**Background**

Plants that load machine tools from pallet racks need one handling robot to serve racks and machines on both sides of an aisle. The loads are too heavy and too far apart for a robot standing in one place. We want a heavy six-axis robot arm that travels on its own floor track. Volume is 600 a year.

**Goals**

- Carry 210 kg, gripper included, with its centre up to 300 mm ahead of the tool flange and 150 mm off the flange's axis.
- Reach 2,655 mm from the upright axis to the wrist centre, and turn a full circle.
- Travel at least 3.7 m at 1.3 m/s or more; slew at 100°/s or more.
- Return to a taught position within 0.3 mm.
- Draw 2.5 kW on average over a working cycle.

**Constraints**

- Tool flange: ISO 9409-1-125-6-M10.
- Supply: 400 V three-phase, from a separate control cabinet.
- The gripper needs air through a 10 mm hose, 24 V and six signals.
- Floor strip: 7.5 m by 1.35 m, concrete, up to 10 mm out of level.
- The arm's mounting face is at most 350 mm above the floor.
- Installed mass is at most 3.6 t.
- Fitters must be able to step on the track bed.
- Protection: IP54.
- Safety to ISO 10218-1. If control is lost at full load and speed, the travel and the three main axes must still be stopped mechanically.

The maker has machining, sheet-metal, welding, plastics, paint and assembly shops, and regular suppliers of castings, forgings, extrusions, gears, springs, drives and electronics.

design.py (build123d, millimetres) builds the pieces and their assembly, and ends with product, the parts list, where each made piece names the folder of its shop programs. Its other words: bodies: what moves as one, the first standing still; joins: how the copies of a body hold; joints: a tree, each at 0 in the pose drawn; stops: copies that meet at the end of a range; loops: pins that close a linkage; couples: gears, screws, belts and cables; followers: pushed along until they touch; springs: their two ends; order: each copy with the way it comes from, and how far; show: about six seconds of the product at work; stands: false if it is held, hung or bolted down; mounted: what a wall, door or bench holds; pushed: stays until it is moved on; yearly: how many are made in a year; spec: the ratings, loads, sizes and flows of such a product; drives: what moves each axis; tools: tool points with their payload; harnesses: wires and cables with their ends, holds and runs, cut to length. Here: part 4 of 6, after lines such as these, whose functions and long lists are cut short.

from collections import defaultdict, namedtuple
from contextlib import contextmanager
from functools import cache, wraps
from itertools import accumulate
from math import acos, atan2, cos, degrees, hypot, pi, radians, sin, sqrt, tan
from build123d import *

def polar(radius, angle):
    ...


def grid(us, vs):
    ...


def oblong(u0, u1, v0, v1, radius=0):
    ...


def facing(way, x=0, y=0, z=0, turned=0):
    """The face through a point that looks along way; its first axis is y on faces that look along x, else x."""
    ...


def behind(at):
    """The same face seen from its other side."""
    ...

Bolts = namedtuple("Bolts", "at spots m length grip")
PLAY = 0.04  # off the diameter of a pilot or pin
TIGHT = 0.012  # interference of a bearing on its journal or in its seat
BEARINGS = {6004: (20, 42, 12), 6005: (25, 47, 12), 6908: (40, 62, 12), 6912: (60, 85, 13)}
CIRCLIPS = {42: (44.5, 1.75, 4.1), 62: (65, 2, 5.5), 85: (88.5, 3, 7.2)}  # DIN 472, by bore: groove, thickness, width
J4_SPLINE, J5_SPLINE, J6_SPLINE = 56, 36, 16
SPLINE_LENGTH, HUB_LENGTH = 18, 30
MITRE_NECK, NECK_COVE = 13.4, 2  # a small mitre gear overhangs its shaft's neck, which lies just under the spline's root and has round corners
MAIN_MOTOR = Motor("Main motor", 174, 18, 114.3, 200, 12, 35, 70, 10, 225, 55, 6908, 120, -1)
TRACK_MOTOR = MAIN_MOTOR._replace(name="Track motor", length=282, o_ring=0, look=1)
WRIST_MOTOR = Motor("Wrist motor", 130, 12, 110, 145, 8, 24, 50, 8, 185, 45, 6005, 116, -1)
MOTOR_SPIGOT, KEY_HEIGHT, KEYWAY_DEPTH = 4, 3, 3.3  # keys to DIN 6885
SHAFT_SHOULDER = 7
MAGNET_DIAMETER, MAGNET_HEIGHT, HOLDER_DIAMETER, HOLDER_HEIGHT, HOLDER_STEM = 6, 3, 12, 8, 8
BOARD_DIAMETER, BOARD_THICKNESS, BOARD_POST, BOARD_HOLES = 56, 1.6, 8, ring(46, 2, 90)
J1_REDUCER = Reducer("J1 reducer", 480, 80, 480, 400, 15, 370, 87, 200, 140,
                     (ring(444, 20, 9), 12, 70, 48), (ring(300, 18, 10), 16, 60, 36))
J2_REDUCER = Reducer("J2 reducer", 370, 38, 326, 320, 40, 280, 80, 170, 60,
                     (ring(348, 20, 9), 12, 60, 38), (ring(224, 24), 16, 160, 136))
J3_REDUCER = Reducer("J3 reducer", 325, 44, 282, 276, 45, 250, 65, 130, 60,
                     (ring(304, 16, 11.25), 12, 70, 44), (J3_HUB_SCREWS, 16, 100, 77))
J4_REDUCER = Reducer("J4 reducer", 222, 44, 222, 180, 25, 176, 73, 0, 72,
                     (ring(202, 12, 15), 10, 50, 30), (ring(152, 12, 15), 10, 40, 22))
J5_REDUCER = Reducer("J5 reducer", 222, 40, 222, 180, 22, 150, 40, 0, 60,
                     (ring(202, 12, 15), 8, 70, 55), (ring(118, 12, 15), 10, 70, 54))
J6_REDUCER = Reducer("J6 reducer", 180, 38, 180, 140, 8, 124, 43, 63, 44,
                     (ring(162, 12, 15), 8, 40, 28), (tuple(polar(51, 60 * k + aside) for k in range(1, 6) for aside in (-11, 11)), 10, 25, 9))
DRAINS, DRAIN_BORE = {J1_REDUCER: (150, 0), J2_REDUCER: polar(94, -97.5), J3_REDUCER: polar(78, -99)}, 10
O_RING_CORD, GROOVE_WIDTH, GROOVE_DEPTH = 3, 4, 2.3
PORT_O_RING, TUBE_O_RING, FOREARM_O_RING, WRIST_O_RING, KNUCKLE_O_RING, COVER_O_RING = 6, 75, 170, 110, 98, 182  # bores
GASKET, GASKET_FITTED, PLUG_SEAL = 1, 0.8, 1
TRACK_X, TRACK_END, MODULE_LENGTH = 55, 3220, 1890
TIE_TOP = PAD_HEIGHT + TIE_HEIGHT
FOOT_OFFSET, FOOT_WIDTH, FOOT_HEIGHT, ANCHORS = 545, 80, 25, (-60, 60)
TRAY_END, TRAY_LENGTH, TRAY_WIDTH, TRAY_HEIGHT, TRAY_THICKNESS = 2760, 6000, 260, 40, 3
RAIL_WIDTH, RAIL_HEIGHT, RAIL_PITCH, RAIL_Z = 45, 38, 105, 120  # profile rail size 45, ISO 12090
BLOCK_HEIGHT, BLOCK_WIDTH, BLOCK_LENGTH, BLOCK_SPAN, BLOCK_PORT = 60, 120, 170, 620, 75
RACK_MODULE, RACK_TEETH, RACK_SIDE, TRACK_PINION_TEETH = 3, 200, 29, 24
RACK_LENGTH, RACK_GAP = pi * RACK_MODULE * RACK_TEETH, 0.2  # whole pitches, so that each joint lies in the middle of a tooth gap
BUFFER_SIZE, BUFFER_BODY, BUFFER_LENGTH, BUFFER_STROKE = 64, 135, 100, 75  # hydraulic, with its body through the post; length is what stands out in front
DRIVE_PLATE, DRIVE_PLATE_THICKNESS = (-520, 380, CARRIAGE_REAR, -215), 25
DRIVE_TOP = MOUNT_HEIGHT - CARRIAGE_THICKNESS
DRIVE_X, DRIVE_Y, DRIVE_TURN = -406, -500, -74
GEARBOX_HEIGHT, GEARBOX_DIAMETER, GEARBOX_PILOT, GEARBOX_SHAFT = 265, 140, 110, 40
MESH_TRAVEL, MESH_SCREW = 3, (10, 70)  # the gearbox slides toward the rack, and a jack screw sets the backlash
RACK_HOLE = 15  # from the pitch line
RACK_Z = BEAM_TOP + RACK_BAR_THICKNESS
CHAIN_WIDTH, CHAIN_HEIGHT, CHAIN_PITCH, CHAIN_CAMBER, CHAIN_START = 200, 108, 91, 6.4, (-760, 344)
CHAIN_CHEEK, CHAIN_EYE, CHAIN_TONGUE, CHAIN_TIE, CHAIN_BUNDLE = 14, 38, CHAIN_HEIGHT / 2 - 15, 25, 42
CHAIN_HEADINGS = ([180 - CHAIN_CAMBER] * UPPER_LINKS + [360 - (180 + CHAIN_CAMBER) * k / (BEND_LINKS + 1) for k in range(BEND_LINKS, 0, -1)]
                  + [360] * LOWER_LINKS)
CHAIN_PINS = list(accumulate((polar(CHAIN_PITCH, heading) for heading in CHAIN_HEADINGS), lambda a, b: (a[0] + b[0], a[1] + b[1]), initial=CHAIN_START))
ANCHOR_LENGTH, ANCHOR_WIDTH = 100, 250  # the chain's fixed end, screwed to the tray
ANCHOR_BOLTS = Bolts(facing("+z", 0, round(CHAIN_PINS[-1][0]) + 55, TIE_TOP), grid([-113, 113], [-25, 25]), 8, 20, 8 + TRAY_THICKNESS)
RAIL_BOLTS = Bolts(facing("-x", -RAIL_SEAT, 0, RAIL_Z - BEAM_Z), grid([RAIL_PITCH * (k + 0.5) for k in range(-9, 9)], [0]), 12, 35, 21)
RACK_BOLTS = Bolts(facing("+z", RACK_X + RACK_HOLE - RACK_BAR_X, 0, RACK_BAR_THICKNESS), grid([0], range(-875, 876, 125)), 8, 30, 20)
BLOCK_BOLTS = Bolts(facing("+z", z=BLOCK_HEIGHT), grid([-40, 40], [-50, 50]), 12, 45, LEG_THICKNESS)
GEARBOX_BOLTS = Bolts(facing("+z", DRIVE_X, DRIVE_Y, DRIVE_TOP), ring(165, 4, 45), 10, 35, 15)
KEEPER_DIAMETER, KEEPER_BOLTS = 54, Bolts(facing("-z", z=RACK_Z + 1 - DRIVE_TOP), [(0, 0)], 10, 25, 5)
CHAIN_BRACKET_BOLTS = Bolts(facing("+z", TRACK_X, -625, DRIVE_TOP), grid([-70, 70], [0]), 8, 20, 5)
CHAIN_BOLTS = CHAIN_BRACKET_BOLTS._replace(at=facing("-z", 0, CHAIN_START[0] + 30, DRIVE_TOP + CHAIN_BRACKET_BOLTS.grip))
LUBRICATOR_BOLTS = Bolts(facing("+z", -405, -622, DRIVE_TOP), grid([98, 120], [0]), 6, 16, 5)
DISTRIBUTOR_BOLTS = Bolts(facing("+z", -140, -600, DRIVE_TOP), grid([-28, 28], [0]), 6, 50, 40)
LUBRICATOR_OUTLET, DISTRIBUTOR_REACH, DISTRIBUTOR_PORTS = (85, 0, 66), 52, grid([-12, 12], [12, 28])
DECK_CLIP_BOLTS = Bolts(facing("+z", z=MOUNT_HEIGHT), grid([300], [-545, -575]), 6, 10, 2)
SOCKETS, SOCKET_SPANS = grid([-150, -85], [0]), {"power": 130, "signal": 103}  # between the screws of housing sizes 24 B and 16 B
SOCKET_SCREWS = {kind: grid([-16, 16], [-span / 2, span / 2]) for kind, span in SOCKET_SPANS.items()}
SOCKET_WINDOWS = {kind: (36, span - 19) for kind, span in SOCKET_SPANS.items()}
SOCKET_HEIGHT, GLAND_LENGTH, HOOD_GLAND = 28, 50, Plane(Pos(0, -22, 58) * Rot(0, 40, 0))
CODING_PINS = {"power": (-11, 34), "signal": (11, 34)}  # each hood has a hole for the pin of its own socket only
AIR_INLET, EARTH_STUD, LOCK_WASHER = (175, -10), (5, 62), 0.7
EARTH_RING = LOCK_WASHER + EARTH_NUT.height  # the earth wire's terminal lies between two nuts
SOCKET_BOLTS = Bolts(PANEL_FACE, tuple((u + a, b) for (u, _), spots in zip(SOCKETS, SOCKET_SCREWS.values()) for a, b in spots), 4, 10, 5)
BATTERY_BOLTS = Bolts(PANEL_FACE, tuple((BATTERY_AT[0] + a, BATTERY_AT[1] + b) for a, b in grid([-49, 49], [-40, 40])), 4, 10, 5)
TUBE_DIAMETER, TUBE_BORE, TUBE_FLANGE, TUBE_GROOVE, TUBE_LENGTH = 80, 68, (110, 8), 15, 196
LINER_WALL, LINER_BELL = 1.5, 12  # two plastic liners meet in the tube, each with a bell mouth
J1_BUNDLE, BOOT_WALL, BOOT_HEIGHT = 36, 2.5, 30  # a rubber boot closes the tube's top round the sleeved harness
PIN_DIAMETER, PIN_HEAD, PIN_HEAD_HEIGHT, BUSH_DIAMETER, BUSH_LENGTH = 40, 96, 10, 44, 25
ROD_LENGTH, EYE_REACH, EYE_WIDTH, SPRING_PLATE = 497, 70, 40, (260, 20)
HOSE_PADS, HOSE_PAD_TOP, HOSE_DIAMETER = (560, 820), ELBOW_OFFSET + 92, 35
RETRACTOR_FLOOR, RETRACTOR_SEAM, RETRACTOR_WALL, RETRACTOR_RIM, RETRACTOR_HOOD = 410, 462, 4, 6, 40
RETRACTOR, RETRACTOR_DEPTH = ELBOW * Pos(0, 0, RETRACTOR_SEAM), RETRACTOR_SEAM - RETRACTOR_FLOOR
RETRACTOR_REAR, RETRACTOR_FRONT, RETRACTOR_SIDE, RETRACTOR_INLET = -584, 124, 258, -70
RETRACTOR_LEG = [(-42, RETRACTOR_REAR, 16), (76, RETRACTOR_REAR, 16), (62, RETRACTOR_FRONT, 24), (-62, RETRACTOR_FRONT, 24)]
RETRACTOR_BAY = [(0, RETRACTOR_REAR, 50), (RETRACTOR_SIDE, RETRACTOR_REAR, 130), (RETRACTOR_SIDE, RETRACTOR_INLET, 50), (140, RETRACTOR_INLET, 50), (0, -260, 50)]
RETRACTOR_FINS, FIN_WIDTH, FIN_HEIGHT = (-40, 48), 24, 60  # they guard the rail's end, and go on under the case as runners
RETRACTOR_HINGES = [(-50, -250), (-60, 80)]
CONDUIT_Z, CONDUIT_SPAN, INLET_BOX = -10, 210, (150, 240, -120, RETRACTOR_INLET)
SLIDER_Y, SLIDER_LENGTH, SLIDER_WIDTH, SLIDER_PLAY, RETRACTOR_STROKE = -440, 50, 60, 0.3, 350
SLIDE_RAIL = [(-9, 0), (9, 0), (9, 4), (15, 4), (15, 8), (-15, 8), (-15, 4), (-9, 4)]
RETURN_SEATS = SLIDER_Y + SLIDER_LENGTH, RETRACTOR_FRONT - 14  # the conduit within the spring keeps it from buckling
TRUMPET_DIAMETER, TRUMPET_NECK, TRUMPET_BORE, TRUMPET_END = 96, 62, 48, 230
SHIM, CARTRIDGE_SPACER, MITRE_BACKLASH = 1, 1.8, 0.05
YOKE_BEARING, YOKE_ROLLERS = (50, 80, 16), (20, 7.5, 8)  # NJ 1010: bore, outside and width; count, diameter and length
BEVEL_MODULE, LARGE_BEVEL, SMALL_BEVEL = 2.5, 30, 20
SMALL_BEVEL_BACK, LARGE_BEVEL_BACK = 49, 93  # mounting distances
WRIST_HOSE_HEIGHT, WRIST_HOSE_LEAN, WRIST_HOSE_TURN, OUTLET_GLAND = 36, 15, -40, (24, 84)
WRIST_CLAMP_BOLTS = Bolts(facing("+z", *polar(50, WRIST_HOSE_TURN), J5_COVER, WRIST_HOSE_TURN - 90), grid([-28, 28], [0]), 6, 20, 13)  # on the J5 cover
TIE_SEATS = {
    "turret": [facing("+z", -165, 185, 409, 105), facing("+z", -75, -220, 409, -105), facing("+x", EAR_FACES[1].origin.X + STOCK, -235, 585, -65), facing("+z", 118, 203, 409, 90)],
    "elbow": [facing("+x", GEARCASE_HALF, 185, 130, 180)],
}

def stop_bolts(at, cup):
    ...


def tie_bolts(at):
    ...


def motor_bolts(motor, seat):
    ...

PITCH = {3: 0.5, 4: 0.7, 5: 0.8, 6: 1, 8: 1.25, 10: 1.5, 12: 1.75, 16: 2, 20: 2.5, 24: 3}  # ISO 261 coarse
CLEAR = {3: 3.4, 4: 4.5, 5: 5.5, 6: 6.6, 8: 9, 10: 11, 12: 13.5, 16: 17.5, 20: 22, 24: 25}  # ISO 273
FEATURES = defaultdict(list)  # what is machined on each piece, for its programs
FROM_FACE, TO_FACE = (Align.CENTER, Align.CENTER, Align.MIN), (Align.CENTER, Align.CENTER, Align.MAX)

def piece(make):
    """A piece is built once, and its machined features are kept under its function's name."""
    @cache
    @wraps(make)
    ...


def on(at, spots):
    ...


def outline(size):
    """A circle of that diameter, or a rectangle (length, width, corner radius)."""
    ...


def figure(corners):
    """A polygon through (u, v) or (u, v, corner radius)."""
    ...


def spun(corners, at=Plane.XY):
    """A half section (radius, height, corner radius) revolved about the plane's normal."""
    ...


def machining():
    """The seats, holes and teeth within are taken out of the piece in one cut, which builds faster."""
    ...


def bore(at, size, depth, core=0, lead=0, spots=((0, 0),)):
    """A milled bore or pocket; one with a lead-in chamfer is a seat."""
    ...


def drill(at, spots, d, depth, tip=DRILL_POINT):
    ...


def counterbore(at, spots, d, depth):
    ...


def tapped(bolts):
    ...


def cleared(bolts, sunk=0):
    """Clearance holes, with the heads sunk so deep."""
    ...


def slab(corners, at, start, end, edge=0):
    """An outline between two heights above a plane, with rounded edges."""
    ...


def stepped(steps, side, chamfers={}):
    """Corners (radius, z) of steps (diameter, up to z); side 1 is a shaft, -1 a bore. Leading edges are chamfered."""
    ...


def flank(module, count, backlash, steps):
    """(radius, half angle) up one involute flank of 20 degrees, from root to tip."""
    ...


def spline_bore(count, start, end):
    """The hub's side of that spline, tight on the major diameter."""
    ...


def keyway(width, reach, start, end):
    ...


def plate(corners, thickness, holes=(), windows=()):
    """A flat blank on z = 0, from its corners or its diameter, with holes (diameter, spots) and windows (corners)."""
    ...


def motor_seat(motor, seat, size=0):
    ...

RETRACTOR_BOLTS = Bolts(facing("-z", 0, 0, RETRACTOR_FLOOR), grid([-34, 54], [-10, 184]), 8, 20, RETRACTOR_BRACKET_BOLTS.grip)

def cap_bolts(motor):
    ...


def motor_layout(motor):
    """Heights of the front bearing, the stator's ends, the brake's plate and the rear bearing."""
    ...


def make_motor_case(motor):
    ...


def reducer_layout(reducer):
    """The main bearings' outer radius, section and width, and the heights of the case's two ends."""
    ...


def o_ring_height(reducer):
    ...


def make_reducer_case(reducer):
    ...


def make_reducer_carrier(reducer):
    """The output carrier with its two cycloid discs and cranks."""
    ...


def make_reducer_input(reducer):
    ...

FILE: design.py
@piece
def make_mitre_gear(count):
    """A straight mitre gear with its cone's apex at the origin."""
    large = count == LARGE_BEVEL
    cone, m = BEVEL_MODULE * count / sqrt(2), BEVEL_MODULE
    back, bore_teeth, hub, toe = (LARGE_BEVEL_BACK, J5_SPLINE, 28, 0.76) if large else (SMALL_BEVEL_BACK, J6_SPLINE, 15, 0.7)
    on_heel = lambda rise, share=1: (share * (cone + rise) / sqrt(2), share * (cone - rise) / sqrt(2))
    with BuildPart() as gear:
        nose, heel, hole = on_heel(-1.5 * m, toe), on_heel(-2.2 * m), (bore_teeth - 3) / 2
        mouth = [(hole, back)] if large else [(hole + NECK_COVE + 0.3, back), (hole, back - NECK_COVE - 0.3)]  # clears the corner of the shaft's neck
        add(spun([(hole, nose[1]), nose, on_heel(m, toe), on_heel(m), heel, (hub, heel[1]), (hub, back - 6), (hub - 4.5 * large - 1, back), *mouth]))
        virtual = count * sqrt(2)
        side = [(r, a - 180 / virtual) for r, a in flank(m, virtual, MITRE_BACKLASH, 4)]
        side[-1] = tuple(2 * b - a for a, b in zip(*side[-2:]))
        gap = [polar(r, a) for r, a in side] + [polar(r, -a) for r, a in side[::-1]]
        near, far = ([(on_heel(u - cone, k)[0], v * k, on_heel(u - cone, k)[1]) for u, v in gap] for k in (toe - 0.1, 1.1))
        flanks = [(near[k - 1], near[k], far[k], far[k - 1]) for k in range(len(gap))]
        cutter = Solid(Shell([Face(Wire.make_polygon(corners)) for corners in (near, far, *flanks)]))
        with PolarLocations(0, count, 180 / count):
            add(cutter, mode=Mode.SUBTRACT)
        if large:  # seat of the inner shaft's bearing
            counterbore(facing("-z"), [(0, 0)], BEARINGS[6004][1] - TIGHT, SMALL_BEVEL_BACK + SHIM + BEARINGS[6004][2])
            counterbore(facing("-z"), [(0, 0)], 38.5, back - HUB_LENGTH)
        spline_bore(bore_teeth, back - HUB_LENGTH, back)
    return gear.part


# ---------------------------------------------------------------- bearings, seals and screws

def race(number):
    bore_d, outside, width = BEARINGS[number]
    return (bore_d + outside) / 4, (outside - bore_d) * 0.15, width


@piece
def make_bearing_race(number, outer):
    pitch, ball, width = race(number)
    edges = (pitch + 0.6 * ball, BEARINGS[number][1] / 2) if outer else (BEARINGS[number][0] / 2, pitch - 0.6 * ball)
    with BuildPart() as bearing:
        with BuildSketch(Plane.XZ):
            add(figure(oblong(*edges, 0, width)))
            with Locations((pitch, width / 2)):
                Circle(ball + 0.03, mode=Mode.SUBTRACT)
        revolve(axis=Axis.Z)
    return bearing.part


@piece
def make_bearing_balls(number):
    pitch, ball, width = race(number)
    with BuildPart() as cage:
        add(spun(oblong(pitch - 0.3 * ball, pitch + 0.3 * ball, width / 2 - 0.5, width / 2 + 0.5)))
        with Locations((0, 0, width / 2)), PolarLocations(pitch, round(pitch / ball * 1.6), 10):
            Sphere(ball)
    return cage.part


@piece
def make_roller_race(outer):
    """The outer ring's two ribs guide the rollers. The inner ring's one rib keeps it, and the yoke pin behind it, from working inward."""
    (bore_d, outside, width), (_, roller, length) = YOKE_BEARING, YOKE_ROLLERS
    pitch, reach, rib = (bore_d + outside) / 4, roller / 2 + 0.03, (width - length) / 2 - 0.03
    edges = (pitch + 0.3 * roller, outside / 2) if outer else (bore_d / 2, pitch - 0.3 * roller)
    with BuildPart() as bearing:
        with BuildSketch(Plane.XZ):
            add(figure(oblong(*edges, 0, width)))
            add(figure(oblong(pitch - reach, pitch + reach, rib, width - rib if outer else width)), mode=Mode.SUBTRACT)
        revolve(axis=Axis.Z)
    return bearing.part


@piece
def make_rollers():
    (bore_d, outside, width), (count, roller, length) = YOKE_BEARING, YOKE_ROLLERS
    pitch = (bore_d + outside) / 4
    with BuildPart() as cage:
        add(spun(oblong(pitch - 0.5, pitch + 0.5, (width - length) / 2 - 1, (width + length) / 2 + 1)))
        with Locations((0, 0, width / 2)), PolarLocations(pitch, count):
            Cylinder(roller / 2, length)
    return cage.part


@piece
def make_shaft_seal(shaft, outside, width):
    a, b = shaft / 2, outside / 2
    return spun([(a + 1, 0), (b, 0), (b, width), (b - 1.5, width), (b - 1.5, 1.5), (a + 2.5, 1.5), (a + 2.5, width - 1), (a + 1, width - 1), (a, width - 2.5), (a, width - 3)])


@piece
def make_o_ring(bore_d):
    with BuildPart() as seal:
        Torus((bore_d + O_RING_CORD) / 2, O_RING_CORD / 2)
    return seal.part


@piece
def make_bush(bore_d, outside, length):
    return spun(oblong(bore_d / 2, outside / 2, 0, length))


@piece
def make_shim(bore_d, outside):
    """DIN 988."""
    return spun(oblong(bore_d / 2 + 0.05, outside / 2 - 0.05, 0, SHIM))


KEY_SIZE = {3: 2.5, 4: 3, 5: 4, 6: 5, 8: 6, 10: 8, 12: 10, 16: 14, 20: 17}
HEAD_SIZE = {3: 5.5, 4: 7, 5: 8.5, 6: 10, 8: 13, 10: 16, 12: 18, 16: 24, 20: 30}


@piece
def make_screw(m, length):
    """ISO 4762."""
    head = HEAD_SIZE[m] / 2
    with BuildPart() as screw:
        add(spun([(0, -length), (m / 2, -length), (m / 2, 0), (head, 0), (head, 0.9 * m), (head - 0.1 * m, m), (0, m)]))
        with BuildSketch(Plane.XY.offset(m)):
            RegularPolygon(KEY_SIZE[m] / 2, 6, major_radius=False)
        extrude(amount=-0.55 * m, mode=Mode.SUBTRACT)
    return screw.part


@piece
def make_hexagon_screw(m, length):
    """ISO 4017."""
    across, height = {10: (16, 6.4), 20: (30, 12.5)}[m]
    with BuildPart() as screw:
        with BuildSketch():
            RegularPolygon(across / 2, 6, major_radius=False)
        extrude(amount=height)
        Cylinder(m / 2, length, align=TO_FACE)
    return screw.part


@piece
def make_dowel(d, length):
    """ISO 8734."""
    return spun(stepped([(d, length)], 1) + [(0, length), (0, 0)])


@piece
def make_circlip(bore_d):
    """DIN 472, as it lies in its groove."""
    groove, thickness, width = CIRCLIPS[bore_d]
    with BuildPart() as clip:
        with BuildSketch():
            Circle(groove / 2)
            with Locations((width / 4, 0)):  # it tapers toward its ends
                Circle(groove / 2 - 0.75 * width, mode=Mode.SUBTRACT)
            with Locations(*[polar(groove / 2 - 0.6 * width, angle) for angle in (-13, 13)]):  # eyes for the pliers
                Circle(width / 2)
                Circle(width / 5, mode=Mode.SUBTRACT)
            with Locations((groove / 2, 0)):
                Rectangle(4 * width, bore_d / 10, mode=Mode.SUBTRACT)
        extrude(amount=thickness)
    return clip.part


@piece
def make_nut(m, across, height):
    with BuildPart() as nut:
        with BuildSketch():
            RegularPolygon(across / 2, 6, major_radius=False)
            Circle(m / 2, mode=Mode.SUBTRACT)
        extrude(amount=height)
    return nut.part


@piece
def make_lock_washer():
    """DIN 6798 A, M6."""
    with BuildPart() as washer:
        plate([polar(4.4 if k % 2 else 5.5, 15 * k) for k in range(24)], LOCK_WASHER, [(6.4, [(0, 0)])])
    return washer.part


# Grease nipple, DIN 71412 A
NIPPLE_D = 6  # thread, major diameter
NIPPLE_DEEP = 5.5  # length of the thread
NIPPLE_AF = 7  # hexagon, across flats
NIPPLE_BODY = 3  # height of the hexagon
NIPPLE_ANGLE = 0  # the head's lean from the thread's axis
NIPPLE_Z = 3  # height at which the head's axis leaves the thread's
NIPPLE_OUT = 0  # along the head's axis to its foot
NIPPLE_HEAD = 6.5  # diameter of the head's bead, which the coupler grips


def make_grease_nipple():
    lean = radians(NIPPLE_ANGLE)
    along = (sin(lean), 0, cos(lean))
    with BuildPart() as nipple:
        Cylinder(NIPPLE_D / 2, NIPPLE_DEEP, align=(Align.CENTER, Align.CENTER, Align.MAX))
        chamfer(nipple.edges().group_by(Axis.Z)[0], 0.6)
        with BuildSketch():
            RegularPolygon(NIPPLE_AF / 2, 6, major_radius=False, rotation=30)  # a flat faces +x
        extrude(amount=NIPPLE_BODY)
        with BuildSketch(Plane(origin=(0, 0, NIPPLE_Z), x_dir=(along[2], 0, -along[0]), z_dir=(0, -1, 0))):  # half the head
            f = NIPPLE_OUT
            Polygon((0, 0), (3, 0), (3, f), (2.45, f + 1.4), (2.45, f + 2.8), (NIPPLE_HEAD / 2, f + 3.8), (NIPPLE_HEAD / 2, f + 4.9), (1.6, f + 7.5), (0, f + 7.5), align=None)
        revolve(axis=Axis((0, 0, NIPPLE_Z), along))
        with Locations(Plane(origin=(0, 0, NIPPLE_Z), x_dir=(along[2], 0, -along[0]), z_dir=along).offset(NIPPLE_OUT + 7.5)):
            Cylinder(1, 1, mode=Mode.SUBTRACT)
            with Locations((0, 0, -0.9)):
                Sphere(0.9)  # the ball that closes it
        with Locations((0, 0, -NIPPLE_DEEP)):
            Cylinder(1.25, NIPPLE_DEEP + NIPPLE_Z, align=(Align.CENTER, Align.CENTER, Align.MIN), mode=Mode.SUBTRACT)
    return nipple.part


# ---------------------------------------------------------------- bought units of the track

def rail_section(play=0):
    half = RAIL_WIDTH / 2 + play
    side = [(half, 0), (half, 12), (half - 6, 18), (half - 6, 24), (half, 30), (half, RAIL_HEIGHT + play)]
    return Plane.YZ * figure(side + [(-u, v) for u, v in side[::-1]])


@piece
def make_rail():
    with BuildPart() as rail:
        extrude(rail_section(), MODULE_LENGTH / 2, both=True)
        cleared(RAIL_BOLTS._replace(at=Plane.XY), RAIL_HEIGHT - RAIL_BOLTS.grip)
    return rail.part


@piece
def make_runner_block():
    with BuildPart() as block:
        add(slab(oblong(-BLOCK_LENGTH / 2, BLOCK_LENGTH / 2, -43, 43), Plane.XY, 9.5, BLOCK_HEIGHT - 2))
        add(slab(oblong(-64, 64, -BLOCK_WIDTH / 2, BLOCK_WIDTH / 2), Plane.XY, BLOCK_HEIGHT - 22, BLOCK_HEIGHT))
        port = facing("+z", BLOCK_PORT, 0, BLOCK_HEIGHT)  # the end cap's top grease port, with its adapter and an O-ring's recess
        extrude(port * outline(18), -4)
        counterbore(port, [(0, 0)], PORT_O_RING + 2 * O_RING_CORD, GROOVE_DEPTH)
        drill(port, [(0, 0)], 4, BLOCK_HEIGHT - RAIL_HEIGHT)
        extrude(rail_section(0.04), BLOCK_LENGTH, both=True, mode=Mode.SUBTRACT)
        tapped(BLOCK_BOLTS)
    return block.part


@piece
def make_rack():
    """Its pitch line lies on x = 0, with a gap at y = 0 and half a gap at each end."""
    pitch, slope = pi * RACK_MODULE, tan(radians(20)) * RACK_MODULE
    tip, root = pitch / 4 + slope, pitch / 4 - 1.25 * slope
    teeth = [(x * RACK_MODULE, pitch * (k - RACK_TEETH // 2) + y) for k in range(RACK_TEETH) for x, y in ((1.25, root), (-1, tip), (-1, pitch - tip), (1.25, pitch - root))]
    half, back = (RACK_LENGTH - RACK_GAP) / 2, RACK_SIDE - RACK_MODULE
    with BuildPart() as rack, machining():
        extrude(figure([(back, -half), (1.25 * RACK_MODULE, -half), *teeth, (1.25 * RACK_MODULE, half), (back, half)]), RACK_SIDE)
        cleared(RACK_BOLTS._replace(at=facing("+z", RACK_HOLE)), RACK_SIDE - RACK_BOLTS.grip)
    return rack.part


@piece
def make_buffer():
    collar, button, rim = 12, 12 + BUFFER_STROKE, BUFFER_SIZE / 2 + 6
    return spun([(0, -BUFFER_BODY), (BUFFER_SIZE / 2, -BUFFER_BODY, 2), (BUFFER_SIZE / 2, 0), (rim, 0), (rim, collar, 1), (11, collar), (11, button),
                 (18, button), (18, BUFFER_LENGTH, 2), (0, BUFFER_LENGTH)])


@piece
def make_floor_anchor():
    with BuildPart() as anchor:
        add(spun([(0, -TIE_TOP - FOOT_HEIGHT), (8, -TIE_TOP - FOOT_HEIGHT), (8, 0), (15, 0), (15, 3), (8, 3), (8, 23), (7, 24), (0, 24)]))
        with BuildSketch(Plane.XY.offset(3)):
            RegularPolygon(12, 6, major_radius=False)
        extrude(amount=14.8)
    return anchor.part


@piece
def make_rack_brush():
    reach = DRIVE_TOP - DRIVE_PLATE_THICKNESS - RACK_Z - RACK_SIDE - 0.3
    return spun([(1.5, -6), (3, -6), (3, 0), (6, 0), (6, 18), (4, 18), (4, reach), (1.5, reach)])


TRACK_MOTOR_SEAT = Plane(Pos(0, 0, GEARBOX_HEIGHT) * Rot(0, 0, DRIVE_TURN))


@piece
def make_gearbox_case():
    with BuildPart() as case:
        add(spun([(0, -20), ((GEARBOX_PILOT - PLAY) / 2, -20), ((GEARBOX_PILOT - PLAY) / 2, 0), (GEARBOX_DIAMETER / 2, 0), (GEARBOX_DIAMETER / 2, 130),
                  (GEARBOX_DIAMETER / 2 + 3, 133), (GEARBOX_DIAMETER / 2 + 3, GEARBOX_HEIGHT), (0, GEARBOX_HEIGHT)]))
        extrude(outline((GEARBOX_DIAMETER + 4, GEARBOX_DIAMETER + 4, 12)), GEARBOX_BOLTS.grip)
        extrude(TRACK_MOTOR_SEAT * outline((182, 182, 14)), -66)
        add(spun([(0, -21), (25.03, -21), (25.03, 40), (58, 40), (58, 130), (35.03, 130), (35.03, 140), (45, 140), (45, 150), (35.03, 150),
                  (35.03, GEARBOX_HEIGHT), (0, GEARBOX_HEIGHT)]), mode=Mode.SUBTRACT)
        motor_seat(TRACK_MOTOR, TRACK_MOTOR_SEAT)
        counterbore(facing("-x", -91, 0, GEARBOX_HEIGHT - 33), [(0, 0)], 18, 3)  # the plug over the motor shaft's clamp screw
        slot = CLEAR[GEARBOX_BOLTS.m]
        bore(Plane.XY.offset(GEARBOX_BOLTS.grip), (slot + MESH_TRAVEL, slot, slot / 2), GEARBOX_BOLTS.grip, spots=GEARBOX_BOLTS.spots)
    return case.part


@piece
def make_gearbox_output():
    tip = RACK_Z + 1 - DRIVE_TOP
    with BuildPart() as shaft:
        add(spun([(0, tip), (GEARBOX_SHAFT / 2, tip), (GEARBOX_SHAFT / 2, tip + RACK_SIDE), (25, tip + RACK_SIDE), (25, 40.05), (57, 40.05), (57, 129.95), (0, 129.95)]))
        add(slab(oblong(0, GEARBOX_SHAFT / 2 + KEY_HEIGHT, -6, 6), Plane.XY, tip + 1, tip + RACK_SIDE - 1))
        tapped(KEEPER_BOLTS)
    return shaft.part


@piece
def make_gearbox_input():
    top, floor, hole = GEARBOX_HEIGHT - SHAFT_SHOULDER, GEARBOX_HEIGHT - TRACK_MOTOR.shaft_length - 2, TRACK_MOTOR.shaft / 2
    with BuildPart() as hub:
        add(spun([(0, 130.1), (35, 130.1), (35, 140.05), (44, 140.05), (44, 149.95), (35, 149.95), (35, top), (hole, top), (hole, floor), (0, floor)]))
        keyway(TRACK_MOTOR.key, hole + KEYWAY_DEPTH, floor, top)
    return hub.part


def chain_cheeks(sketch):
    cheek = extrude(Plane.YZ * sketch, CHAIN_CHEEK, dir=(1, 0, 0), mode=Mode.PRIVATE)
    with Locations((-CHAIN_WIDTH / 2, 0), (CHAIN_WIDTH / 2 - CHAIN_CHEEK, 0)):
        add(cheek)


def tie_tongue(y, z, floor):
    """The cables' strain relief, just outside the chain's first or last pin."""
    top = z - CHAIN_TONGUE
    add(slab([(y + 10, top), (y + 10, top - 5), (y + 48, top - 5), (y + 48, floor), (y + 58, floor), (y + 58, top)], Plane.YZ, -10, 10))


@piece
def make_cable_chain():
    """A cambered upper run from the pivoting moving end, the bend, and the lower run in the tray."""
    links = [Pos(*pin) * Rot(0, 0, heading) for pin, heading in zip(CHAIN_PINS, CHAIN_HEADINGS)]
    (y, z), seat = CHAIN_START, DRIVE_TOP + CHAIN_BRACKET_BOLTS.grip
    with BuildSketch() as cheek:
        with Locations([link * Pos(CHAIN_PITCH / 2, 0) for link in links]):
            RectangleRounded(CHAIN_PITCH - 3, CHAIN_HEIGHT, 8)
        add(figure(oblong(y + 6, y + 60, seat, z + CHAIN_HEIGHT / 2)))
        with Locations(*CHAIN_PINS):
            Circle(CHAIN_EYE)
    with BuildPart() as chain:
        with BuildSketch(Plane.YZ.offset((CHAIN_CHEEK - CHAIN_WIDTH) / 2)):
            with Locations([link * Pos(CHAIN_PITCH / 2, s * (CHAIN_HEIGHT / 2 - 5)) for link in links for s in (-1, 1)]):
                Rectangle(30, 8)
            add(figure(oblong(y + 8, y + 58, seat, seat + 18)))
        extrude(amount=CHAIN_WIDTH - CHAIN_CHEEK)
        tie_tongue(y, z, seat)
        tapped(CHAIN_BOLTS)
        chain_cheeks(cheek.sketch)
    return chain.part


@piece
def make_chain_anchor():
    (y, z), floor = CHAIN_PINS[-1], TIE_TOP + TRAY_THICKNESS
    with BuildSketch() as cheek:
        add(figure([(y + 2, floor), (y + ANCHOR_LENGTH, floor), (y + ANCHOR_LENGTH, z - 20, 8), (y + 60, z + CHAIN_HEIGHT / 2, 8), (y + 2, z + CHAIN_HEIGHT / 2)]))
        with Locations((y, z)):
            Circle(CHAIN_EYE + 0.2, mode=Mode.SUBTRACT)
    with BuildPart() as anchor:
        chain_cheeks(cheek.sketch)
        add(slab(oblong(y + 10, y + ANCHOR_LENGTH, floor, TIE_TOP + ANCHOR_BOLTS.grip), Plane.YZ, -ANCHOR_WIDTH / 2, ANCHOR_WIDTH / 2))
        add(slab(oblong(y, y + 48, floor, z), Plane.YZ, -40, 40), mode=Mode.SUBTRACT)
        tie_tongue(y, z, floor)
        cleared(ANCHOR_BOLTS)
    return anchor.part


@piece
def make_lubricator():
    with BuildPart() as unit:
        add(spun([(0, -85), (14, -85), (14, -66), (36, -62), (36, 28), (39, 30), (39, 44), (35, 46), (35, 92), (38, 94), (38, 104, 4), (0, 104)], facing("-x", z=66)))
        for z in range(52, 88, 10):  # ribs round the reservoir
            add(spun([(34, z), (38, z + 1), (38, z + 4), (34, z + 5)], facing("-x", z=66)))
        add(slab(oblong(66, 86, -15, 15), Plane.XY, 0, 60))
        plate(oblong(66, 130, -15, 15, 4), LUBRICATOR_BOLTS.grip, [(CLEAR[6], LUBRICATOR_BOLTS.spots)])
    return unit.part


@piece
def make_grease_distributor():
    with BuildPart() as block:
        Box(76, 44, DISTRIBUTOR_BOLTS.grip, align=FROM_FACE)
        with BuildSketch(Plane.YZ):
            with Locations(*DISTRIBUTOR_PORTS):
                RegularPolygon(6, 6)
        extrude(amount=DISTRIBUTOR_REACH, both=True)
        cleared(DISTRIBUTOR_BOLTS._replace(at=Plane.XY))
    return block.part


@piece
def make_clip(diameter, eye):
    with BuildPart() as clip:
        with BuildSketch(Plane.YZ):
            add(figure(oblong(-7, eye[0], 0, DECK_CLIP_BOLTS.grip)))
            with Locations(eye):
                Circle(diameter / 2 + 1.5)
                Circle(diameter / 2, mode=Mode.SUBTRACT)
        extrude(amount=6, both=True)
        cleared(DECK_CLIP_BOLTS._replace(at=Plane.XY, spots=[(0, 0)]))
    return clip.part


# ---------------------------------------------------------------- bought fittings

@piece
def make_panel_socket(kind):
    with BuildPart() as socket:
        span, (width, length) = SOCKET_SPANS[kind], SOCKET_WINDOWS[kind]
        plate((44, span + 11, 4), SOCKET_BOLTS.grip, [(CLEAR[4], SOCKET_SCREWS[kind])])
        extrude(outline((43, span - 10, 5)), SOCKET_HEIGHT)
        extrude(outline((width - 2, length - 2, 3)), -12)
        bore(facing("+z", z=SOCKET_HEIGHT), (width - 2, length - 4, 3), 14)
        with Locations((*CODING_PINS[kind], SOCKET_HEIGHT)):
            Cylinder(2.5, 14, align=TO_FACE)
    return socket.part


@piece
def make_cable_hood(kind):
    with BuildPart() as hood:
        half, (width, length) = SOCKET_SPANS[kind] / 2 - 5, SOCKET_WINDOWS[kind]
        add(slab([(-half, 0), (half, 0), (half, 50, 10), (half - 36.5, 76, 10), (-half, 76, 6)], Plane.YZ, -21.5, 21.5))
        extrude(outline((width - 2, length - 4, 3)), -13)
        counterbore(facing("+z", z=1), [CODING_PINS[kind]], 5.4, 14)
        add(spun([(0, 0), (17, 0), (17, GLAND_LENGTH - 8), (13, GLAND_LENGTH), (0, GLAND_LENGTH)], HOOD_GLAND))
    return hood.part


@piece
def make_tube_boot():
    """Its bead hooks under the upper liner's bell mouth, and the greased sleeve of the harness turns in its lip."""
    rim, lip = TUBE_BORE / 2 - LINER_WALL + LINER_BELL + 3, J1_BUNDLE / 2
    return spun([(rim - 1.75, LINER_BELL - 3.5), (rim, LINER_BELL - 3), (rim, LINER_BELL), (rim - 4, LINER_BELL), (lip, BOOT_HEIGHT - 6), (lip, BOOT_HEIGHT),
                 (lip + BOOT_WALL, BOOT_HEIGHT), (lip + BOOT_WALL, BOOT_HEIGHT - 4), (rim + BOOT_WALL, LINER_BELL + 2), (rim + BOOT_WALL, LINER_BELL - 6), (rim - 1.75, LINER_BELL - 6)])


@piece
def make_battery_box():
    with BuildPart() as box:
        plate(oblong(-56, 56, -50, 50, 6), BATTERY_BOLTS.grip, [(CLEAR[4], grid([-49, 49], [-40, 40]))])
        add(slab(oblong(-41, 41, -41, 41, 8), Plane.XY, -68, 16, 3))
    return box.part


@piece
def make_air_inlet():
    with BuildPart() as fitting:
        add(spun(oblong(3.5, 10, -24, 24)))
        with BuildSketch():
            RegularPolygon(13.5, 6, major_radius=False)
            Circle(9, mode=Mode.SUBTRACT)
        extrude(amount=6)
    return fitting.part


def grown(corners, by):
    with BuildSketch() as shape:
        add(figure(corners))
        if by:
            offset(amount=by)
    return shape.sketch


def tub(corners, height, start, end, edge, wall=0):
    """One side of the retractor's case, which lies so far outside its outline at the seam and at its height; with a wall, the room within it."""
    side = 1 if height > 0 else -1
    sections = [grown(corners, start - wall), Pos(0, 0, height - side * wall) * grown(corners, end - wall)]
    with BuildPart() as body:
        loft(sections, ruled=True)
        fillet(body.faces().sort_by(Axis((0, 0, 0), (0, 0, side)))[-1].edges(), edge - wall)
    return body.part


def retractor_shell(side, leg, bay):
    """The lower (-1) or upper (1) shell, with its rim, its fins, and the seats of rail and trumpet."""
    halves = (RETRACTOR_LEG, *leg), (RETRACTOR_BAY, *bay)
    for half in halves:
        extrude(grown(half[0], RETRACTOR_RIM), side * RETRACTOR_RIM)
        add(tub(*half))
    retractor_fins(side)
    for half in halves:
        add(tub(*half, RETRACTOR_WALL), mode=Mode.SUBTRACT)
    extrude(along_conduit(RETURN_SEATS[1]) * outline(TRUMPET_NECK), 30, mode=Mode.SUBTRACT)
    add(make_retractor_rail(), mode=Mode.SUBTRACT)


def retractor_fins(side):
    """Two fins stand on the rear end of the long leg, above or below."""
    rear = RETRACTOR_REAR - RETRACTOR_RIM - 4
    for x in RETRACTOR_FINS:
        corners = ([(rear, 0), (rear + 4, FIN_HEIGHT, 6), (rear + 56, FIN_HEIGHT + 4, 8), (rear + 84, RETRACTOR_HOOD - 6), (rear + 84, 0)] if side > 0 else
                   [(rear, 0), (rear + 10, -FIN_HEIGHT, 6), (-250, -FIN_HEIGHT, 20), (-214, 2 - RETRACTOR_DEPTH), (-214, 0)])
        add(slab(corners, Plane.YZ, x, x + FIN_WIDTH))


def along_conduit(y=0):
    return facing("+y", 0, y, CONDUIT_Z)


RAIL_FLOOR = RETRACTOR_WALL - RETRACTOR_DEPTH


@piece
def make_retractor_rail():
    """The slider's rail with a stop at each end; its rear end turns up between the case's fins."""
    section, rear = Plane.XZ.shift_origin((0, 0, RAIL_FLOOR)), RETRACTOR_REAR
    front = SLIDER_Y + SLIDER_LENGTH + RETRACTOR_STROKE
    with BuildPart() as rail:
        add(slab(SLIDE_RAIL, section, -front, -SLIDER_Y))
        for y in (SLIDER_Y - 16, front):
            add(slab(oblong(-SLIDER_WIDTH / 2 + 2, SLIDER_WIDTH / 2 - 2, y, y + 16), Plane.XY, RAIL_FLOOR, RAIL_FLOOR + 8))
        strap = [(SLIDER_Y - 10, RAIL_FLOOR), (rear - 5, RAIL_FLOOR, 6), (rear - 5, FIN_HEIGHT - 10, 1), (rear - 2, FIN_HEIGHT - 10, 1), (rear - 2, RAIL_FLOOR + 4), (SLIDER_Y - 10, RAIL_FLOOR + 4)]
        add(slab(strap, Plane.YZ, 0, 22))
    return rail.part

@piece
def make_retractor_trumpet():
    """Its neck lies in the case's front wall and seats the spring, and the conduit slides out through its bell mouth."""
    r, bore_r, seat, collar = TRUMPET_DIAMETER / 2, TRUMPET_BORE / 2, RETURN_SEATS[1], RETRACTOR_FRONT + RETRACTOR_RIM
    return spun([(bore_r, seat, 2), (TRUMPET_NECK / 2, seat), (TRUMPET_NECK / 2, collar), (r - 4, collar, 4), (r - 4, TRUMPET_END - 50, 10), (r, TRUMPET_END - 40, 10), (r, TRUMPET_END, 4),
                 (r - 9, TRUMPET_END, 5), (bore_r, TRUMPET_END - 40, 120)], along_conduit())


@piece
def make_retractor_base():
    floor = RETRACTOR_BOLTS._replace(at=facing("-z", z=-RETRACTOR_DEPTH))
    with BuildPart() as base:
        retractor_shell(-1, (-RETRACTOR_DEPTH, 0, -3, 8), (-RETRACTOR_DEPTH, 0, -20, 16))
        add(slab(oblong(12, 24, -540, -250, 5), Plane.XY, -RETRACTOR_DEPTH - 5, -RETRACTOR_DEPTH + 1))
        add(slab(oblong(*INLET_BOX[:2], RAIL_FLOOR + 4, 0, 12), Plane.XZ, -INLET_BOX[3], -INLET_BOX[2]))  # holds the conduit's end, and the sockets for air and signals
        add(spun(oblong(HOSE_DIAMETER / 2 + 0.5, HOSE_DIAMETER / 2 + 4, -10, 45), facing("-y", CONDUIT_SPAN, INLET_BOX[2], CONDUIT_Z)))
        with Locations(on(floor.at, floor.spots)):
            Cylinder(8, 22, align=TO_FACE)
        tapped(floor)
    return base.part


@piece
def make_retractor_lid():
    with BuildPart() as lid:
        for x, y in RETRACTOR_HINGES:
            add(slab(oblong(x - 10, x + 4, y - 14, y + 14, 4), Plane.XY, 2, RETRACTOR_HOOD + 18, 2))
        retractor_shell(1, (RETRACTOR_HOOD, 4, 3, 6), (20, -1, -30, 16))
    return lid.part


@piece
def make_retractor_clip():
    """Snaps over both rims; x points out from the case's wall."""
    corners = [(1, 6), (6, 6), (6, -6), (1, -6), (1, -10), (7, -11), (7, -24), (11, -24), (13, -6, 10), (12, 12, 5), (1, 10)]
    return slab(corners, Plane.XZ, -10, 10)


@piece
def make_retractor_slider():
    """A clamp for the conduit, on a shoe that hooks round the rail."""
    with BuildPart() as slider:
        add(slab(oblong(-SLIDER_WIDTH / 2, SLIDER_WIDTH / 2, RAIL_FLOOR + 1, CONDUIT_Z + SLIDER_WIDTH / 2, 4), Plane.XZ, -SLIDER_LENGTH, 0))
        with BuildSketch(Plane.XZ.shift_origin((0, 0, RAIL_FLOOR))):
            offset(figure(SLIDE_RAIL), SLIDER_PLAY, kind=Kind.INTERSECTION)
            with Locations((0, CONDUIT_Z - RAIL_FLOOR)):
                Circle(HOSE_DIAMETER / 2)
        extrude(amount=-SLIDER_LENGTH, mode=Mode.SUBTRACT)
    return slider.part


HOSE_OUTLET = Pos(0, 0, WRIST_HOSE_HEIGHT) * Rot(90 - WRIST_HOSE_LEAN, 0, 0)  # z points along the conduit, toward the elbow


@piece
def make_hose_outlet():
    """The conduit ends in its gland, which leans outward so that the conduit clears the wrist. The gripper's leads plug into its two sockets."""
    bolts, r, (floor, mouth) = WRIST_CLAMP_BOLTS, HOSE_DIAMETER / 2 + 5, OUTLET_GLAND
    with BuildPart() as outlet:
        add(slab(oblong(bolts.spots[0][0] - 8, bolts.spots[1][0] + 8, -14, 14, 5), Plane.XY, 0, bolts.grip))
        add(slab(oblong(-r, r, -18, 30, 6), Plane.XY, 0, WRIST_HOSE_HEIGHT + 26))
        add(spun([(0, 0), (r - 1, 0), (r - 1, mouth, 2), (HOSE_DIAMETER / 2 + 0.5, mouth), (HOSE_DIAMETER / 2 + 0.5, floor), (0, floor)], Plane(HOSE_OUTLET)))
        for z, d in ((20, 18), (46, 15)):  # air coupling and M12 socket
            add(spun(oblong(d / 2 - 3, d / 2, -2, 16), facing("+y", 0, 30, z)))
        cleared(bolts._replace(at=Plane.XY))
    return outlet.part


@piece
def make_rod_end():
    with BuildPart() as eye:
        add(spun([(0, -EYE_REACH - 40), (12, -EYE_REACH - 40), (12, -EYE_REACH), (19, -EYE_REACH), (19, -30), (0, -30)]))
        add(spun(oblong(PIN_DIAMETER / 2, 44, -EYE_WIDTH / 2, EYE_WIDTH / 2, 2), facing("+x")))
    return eye.part


# ---------------------------------------------------------------- assembly

PIECES, PLACES, BODIES = {}, defaultdict(list), defaultdict(list, track=[])
JOINS, JOINTS, COUPLES, STOPS, MOTORS, EARTHS = [], [], [], [], {}, {}
UP, DOWN = (0, 0, 1), (0, 0, -1)
YELLOW, BLACK, DARK, GREY = "#f2c400 paint", "black paint", "#2b2d2e paint", "#77787a paint"
IRON, ALLOY, MILD, STRUCTURAL = "ductile iron", "aluminium A356", "mild steel S235", "structural steel S355"
SHAFT_STEEL, CASE_STEEL = "alloy steel 42CrMo4", "case-hardening steel 16MnCr5"


def point(place, *offset):
    return [round(v, 3) for v in (place * Pos(*offset or (0, 0, 0))).position]


def way(place, *direction):
    return [round(v, 6) for v in (place * Pos(*direction or UP)).position - place.position]


def made(name, material, finish, **words):
    PIECES[name] = {"folder": name.lower().replace(" ", "_"), "material": material, "finish": finish, **words}
    return name


def bought(name, what, material, finish, grams, tapped_in=(), **words):
    """tapped_in: the function and sizes of a unit that screws go into."""
    PIECES[name] = {"bought": what, "material": material, "finish": finish, "grams": grams, **words}
    if tapped_in:
        TAPPED[name] = (tapped_in[0].__name__, *tapped_in[1:])
    return name


TAPPED = {}


def threads(key):
    return [{"male": False, "d": cut.size, "pitch": PITCH[cut.size], "from": point(place), "to": point(place, 0, 0, -cut.depth)}
            for cut in FEATURES[key] if cut.kind == "tap" for place in on(cut.at, cut.spots)]


def stud(m, length, pitch):
    return [{"male": True, "d": m, "pitch": pitch, "from": [0, 0, 0], "to": [0, 0, -length]}]


def copies(name, body, *places):
    names = [f"{name}-{len(PLACES[name]) + k + 1}" for k in range(len(places))]
    PLACES[name] += places
    BODIES[body] += names
    return names


def put(names, direction, travel=200):
    return {"put": names, "from": list(direction), "travel": travel}


def group(name, steps, direction, travel=400):
    return [{"group": name, "steps": steps}, put(["@" + name], direction, travel)]


def join(how, firsts, seconds):
    JOINS.extend([a, b, how] for a, b in zip(firsts, seconds * len(firsts) if len(seconds) == 1 else seconds))


def screws(bolts, frame, body, travel=0):
    name = f"Screw M{bolts.m}x{bolts.length}"
    PIECES[name] = {"bought": f"ISO4762 M{bolts.m}x{bolts.length}", "finish": "blackened steel"}
    places = [frame * place for place in on(bolts.at.offset(bolts.grip), bolts.spots)]
    return put(copies(name, body, *places), way(places[0]), travel or bolts.length + 20)


def dowels(pins, frame, body, holder):
    name = f"Dowel {pins.d}x{pins.length}"
    PIECES[name] = {"bought": f"ISO8734 {pins.d}x{pins.length}"}
    names = copies(name, body, *[frame * place for place in on(pins.at.offset(-pins.length / 2), pins.spots)])
    join("press", names, [holder])
    return put(names, way(frame * pins.at.location), pins.length)


def stop_cups(name, cup, seats, frame, body):
    steps = []
    for at in seats:
        place = frame * at.location
        steps += [put(copies(made(name, MILD, "zinc steel"), body, place), way(place), 60), screws(stop_bolts(at, cup), frame, body, cup.length + 30)]
    return steps


def shim(bore_d, outside, body, place, direction):
    name = bought(f"Shim {bore_d}x{outside}", f"shim rings DIN 988 {bore_d} x {outside}, pack of {SHIM} mm in steps of 0.05", "steel", "steel", round((outside ** 2 - bore_d ** 2) * SHIM / 162, 1))
    return put(copies(name, body, place), direction, 80)


def earth_washer(body, place):
    return put(copies(bought("Lock washer", "toothed lock washer M6, DIN 6798 A", "spring steel", "zinc steel", 0.25), body, place), way(place), 40)


def earth_stud(name, bolts, frame, body):
    """A screw through the sheet, a toothed washer on bare metal, and two nuts."""
    PIECES["Earth nut"] = {"bought": "ISO4032 M6"}
    screw, place = screws(bolts, frame, body), frame * behind(bolts.at).location
    EARTHS[name] = screw["put"][0]
    return [screw, earth_washer(body, place), *[put(copies("Earth nut", body, place * Pos(0, 0, z)), way(place), 40) for z in (LOCK_WASHER, EARTH_RING + 1)]]


def tucked(names, bolts, frame, aside=(0.5, 0.5)):
    """Screws or washers under an overhang, brought in from the side one by one."""
    seat = frame * bolts.at.location
    return [{"put": [name], "path": [way(seat, 0, 0, bolts.length + 12), way(seat, u * aside[0], v * aside[1], 0), way(seat, 0, 0, 900)]} for name, (u, v) in zip(names, bolts.spots)]


def tucked_screws(bolts, frame, body, **words):
    return tucked(screws(bolts, frame, body)["put"], bolts, frame, **words)


def o_ring(bore_d, body, seat, sunk=GROOVE_DEPTH - O_RING_CORD / 2, travel=30):
    """Laid in the groove of a face."""
    name = f"O ring {bore_d}x{O_RING_CORD}"
    PIECES[name] = {"bought": f"ORING {bore_d}x{O_RING_CORD}"}
    return put(copies(name, body, seat * Pos(0, 0, -sunk)), way(seat), travel)


def hinge(name, parent, place, axis, moves=None, **words):
    JOINTS.append({"name": name, "type": "hinge", "on": parent, "moves": moves or name, "at": point(place), "axis": list(axis), **words})


def couple(follower, driver, ratio, between, **words):
    COUPLES.append({"follows": follower, "drive": driver, "ratio": ratio, "between": between, **words})


def bearing(number, place, housing, shaft, cage=None, unit=None):
    """Outer ring, balls and inner ring."""
    title, what = (f"{unit.name} bearing", MOTOR_NAMES[unit]) if unit else (f"Bearing {number}", f"sealed deep groove ball bearing {number} 2RS C3, {' x '.join(map(str, BEARINGS[number]))}")
    grams = BEARINGS[number][1] ** 2 / 32
    return [copies(bought(f"{title} {part}", what, "bearing steel", "ground steel", round(grams * share)), body, place)[0]
            for part, body, share in (("outer ring", housing, 0.5), ("balls", cage or shaft, 0.12), ("inner ring", shaft, 0.35))]


# All are wound for 1.55 to 1.65 N m an ampere: under 385 V of back EMF at top speed. Lasting torque falls with speed, and top speed is for short moves.
MOTOR_NAMES = {MAIN_MOTOR: "AC servo motor 174, 400 V 5.5 kW, 30 N m at 18 A standing, 90 N m peak, 3800 rpm at most, with 40 N m spring brake 90 V",
               TRACK_MOTOR: "AC servo motor 174 long, 400 V 7 kW, 40 N m at 26 A standing, 115 N m peak, 4000 rpm at most, with 40 N m spring brake 90 V",
               WRIST_MOTOR: "AC servo motor 130, 400 V 2.5 kW, 12 N m at 7.5 A standing, 36 N m peak, 4000 rpm at most, with 12 N m spring brake 90 V"}


def servo(axis, motor, frame, seat, turned, body, pinion=None, cages=(None, None), gear=None):
    """A motor with its encoder, its cap and its pinion or its reducer's input gear, built aside and screwed to its seat."""
    place, rotor_body = frame * seat.location * Rot(0, 0, turned), f"{axis} rotor"
    back, out, share = place * Pos(0, 0, motor.length), way(place), motor.side ** 2 * motor.length / 1000
    part = lambda name, material, finish, weight, *taps: bought(f"{motor.name} {name}", MOTOR_NAMES[motor], material, finish, round(share * weight, -1), taps)
    front, _, _, _, rear = motor_layout(motor)
    case = copies(part("case", "aluminium", BLACK, 0.9, make_motor_case, motor), body, place)
    stator = copies(part("stator", "electrical steel and copper", "copper", 1.7), body, place)
    rotor = copies(part("rotor", "steel and magnets", "ground steel", 1.2), rotor_body, place)
    inner = (copies(part("brake", "steel and copper", "zinc steel", 0.6), body, place)
             + [name for z, cage in zip((front, rear), cages) for name in bearing(motor.bearing, place * Pos(0, 0, z), body, rotor_body, cage, motor)])
    lip_seal = bought(f"{motor.name} seal", "rotary shaft seal {} x {} x 7, type A, nbr".format(*BEARINGS[motor.bearing]), "rubber", "black rubber", round(share * 0.004))
    seal = copies(lip_seal, body, place * Pos(0, 0, 4) * Rot(180, 0, 0))
    join("press", seal, case)
    tail = place * Pos(0, 0, rear + BEARINGS[motor.bearing][2])
    holder = copies(made("Magnet holder", "aluminium 6061-T6", "aluminium"), rotor_body, tail * Pos(0, 0, -HOLDER_STEM))
    magnet = copies(bought("Encoder magnet", "encoder magnet, NdFeB N35H disc 6 x 3, diametrically magnetised", "NdFeB", "nickel", 0.6), rotor_body, tail * Pos(0, 0, HOLDER_HEIGHT - MAGNET_HEIGHT / 2))
    join("glue", holder + magnet, rotor + holder)
    board = copies(made("Encoder board", "FR4", "green"), body, back * Pos(0, 0, BOARD_POST))
    size = "Small" if motor is WRIST_MOTOR else "Large"
    gasket = copies(made(f"{size} cap gasket", "rubber", "black rubber"), body, back)
    cap = copies(made(f"{size} encoder cap", "PA6-GF30", "#c8201c plastic"), body, back * Pos(0, 0, GASKET_FITTED))
    steps = [{"put": case + stator + rotor + inner}, put(seal, way(place, *DOWN), 90), put(holder, out, 40), put(magnet, out, 40), put(board, out, 40),
             screws(Bolts(Plane.XY.offset(BOARD_POST), BOARD_HOLES, 3, 6, BOARD_THICKNESS), back, body),
             put(gasket, out, 60), put(cap, out, 80), screws(cap_bolts(motor), back, body, 70)]
    if pinion:
        gear = copies(pinion, rotor_body, place * Pos(0, 0, -SHAFT_SHOULDER) * Rot(180, 0, 0))
    if gear:
        join("press", gear, rotor)
        steps.append(put(gear, way(place, *DOWN), 100))
    MOTORS[axis] = {"motor": motor, "place": place, "case": case[0], "by": stator + rotor, "board": board[0], "cap": cap[0]}
    sealing = [o_ring(motor.o_ring, body, place)] if motor.o_ring else []
    return [*sealing, *group(f"{axis} motor", steps, out, 300), screws(motor_bolts(motor, Plane.XY), place, body, motor.length + 80)]


REDUCER_NAMES = {J1_REDUCER: ("hollow cycloidal reducer 4900 N m, ratio 37.3", 105), J2_REDUCER: ("cycloidal reducer 6000 N m, ratio 210", 62),
                 J3_REDUCER: ("cycloidal reducer 4900 N m, ratio 201", 44), J4_REDUCER: ("hollow cycloidal reducer 1400 N m, ratio 100", 18),
                 J5_REDUCER: ("cycloidal reducer 1400 N m, ratio 100", 13), J6_REDUCER: ("cycloidal reducer 780 N m, ratio 67", 8)}


def reducer_unit(reducer, place, case_body, carrier_body, input_body):
    """Case, carrier, input gear, both main bearings and the O-ring."""
    (what, kilograms), (_, _, width, low, high) = REDUCER_NAMES[reducer], reducer_layout(reducer)
    part = lambda name, finish, share, *taps: bought(f"{reducer.name} {name}", what, "bearing steel", finish, round(kilograms * share), taps)
    return (copies(part("case", BLACK, 330, make_reducer_case, reducer), case_body, place)
            + copies(part("carrier", "blackened steel", 560, make_reducer_carrier, reducer), carrier_body, place)
            + copies(part("input gear", "ground steel", 40, make_reducer_input, reducer), input_body, place)
            + copies(part("main bearing", "ground steel", 18), case_body, place * Pos(0, 0, low), place * Pos(0, 0, high - width))
            + copies(bought(f"{reducer.name} O ring", what, "rubber NBR", "black rubber", 8), case_body, place * Pos(0, 0, o_ring_height(reducer))))


def grease_nipple(frame, body, inlet):
    nipple = bought("Grease nipple", "grease nipple M6, DIN 71412 A, straight", "steel", "zinc steel", 3,
                    threads=stud(NIPPLE_D, NIPPLE_DEEP, PITCH[NIPPLE_D]))  # its thread is tapered and seals itself
    return put(copies(nipple, body, frame * inlet.location), way(frame * inlet.location), 30)


def grease_fittings(frame, body, ports, outlet_body=None):
    """A nipple in the inlet, and a screw on a sealing washer in the outlet."""
    washer, (inlet, outlet) = bought("Plug seal", "bonded seal M6, 6.7 x 11 x 1, nitrile, 400 bar", "steel and rubber", "zinc steel", 0.4), ports
    return [grease_nipple(frame, body, inlet), put(copies(washer, outlet_body or body, frame * outlet.location), way(frame * outlet.location), 30),
            screws(Bolts(outlet, [(0, 0)], 6, 8, PLUG_SEAL), frame, outlet_body or body)]


def drain_ring(reducer, body):
    """Seals a main reducer's grease outlet across its output face."""
    return o_ring(PORT_O_RING, body, PLACES[f"{reducer.name} carrier"][0] * Pos(*DRAINS[reducer], reducer.height))


def drain_plug(bolts, frame, body):
    washer, place = bought("Drain seal", "bonded seal M12, 12.7 x 18 x 1.5, nitrile, 400 bar", "steel and rubber", "zinc steel", 1.3), frame * on(bolts.at, bolts.spots)[0]
    return [put(copies(washer, body, place), way(place), 30), screws(bolts, frame, body)]


def tie_brackets(casting, frame, body):
    steps = []
    for at in TIE_SEATS[casting]:
        place = frame * at.location
        steps += [put(copies(made("Tie bracket", STRUCTURAL, YELLOW), body, place), way(place), 160), screws(tie_bolts(at), frame, body, 160)]
    return steps


def line_clips(bolts, frame):
    clip, places = bought("Line clip", "P-clip for 6 mm line, DIN 3016", "steel", "zinc steel", 6), [frame * place for place in on(bolts.at, bolts.spots)]
    return [put(copies(clip, "carriage", *places), way(places[0]), 30), screws(bolts, frame, "carriage")]
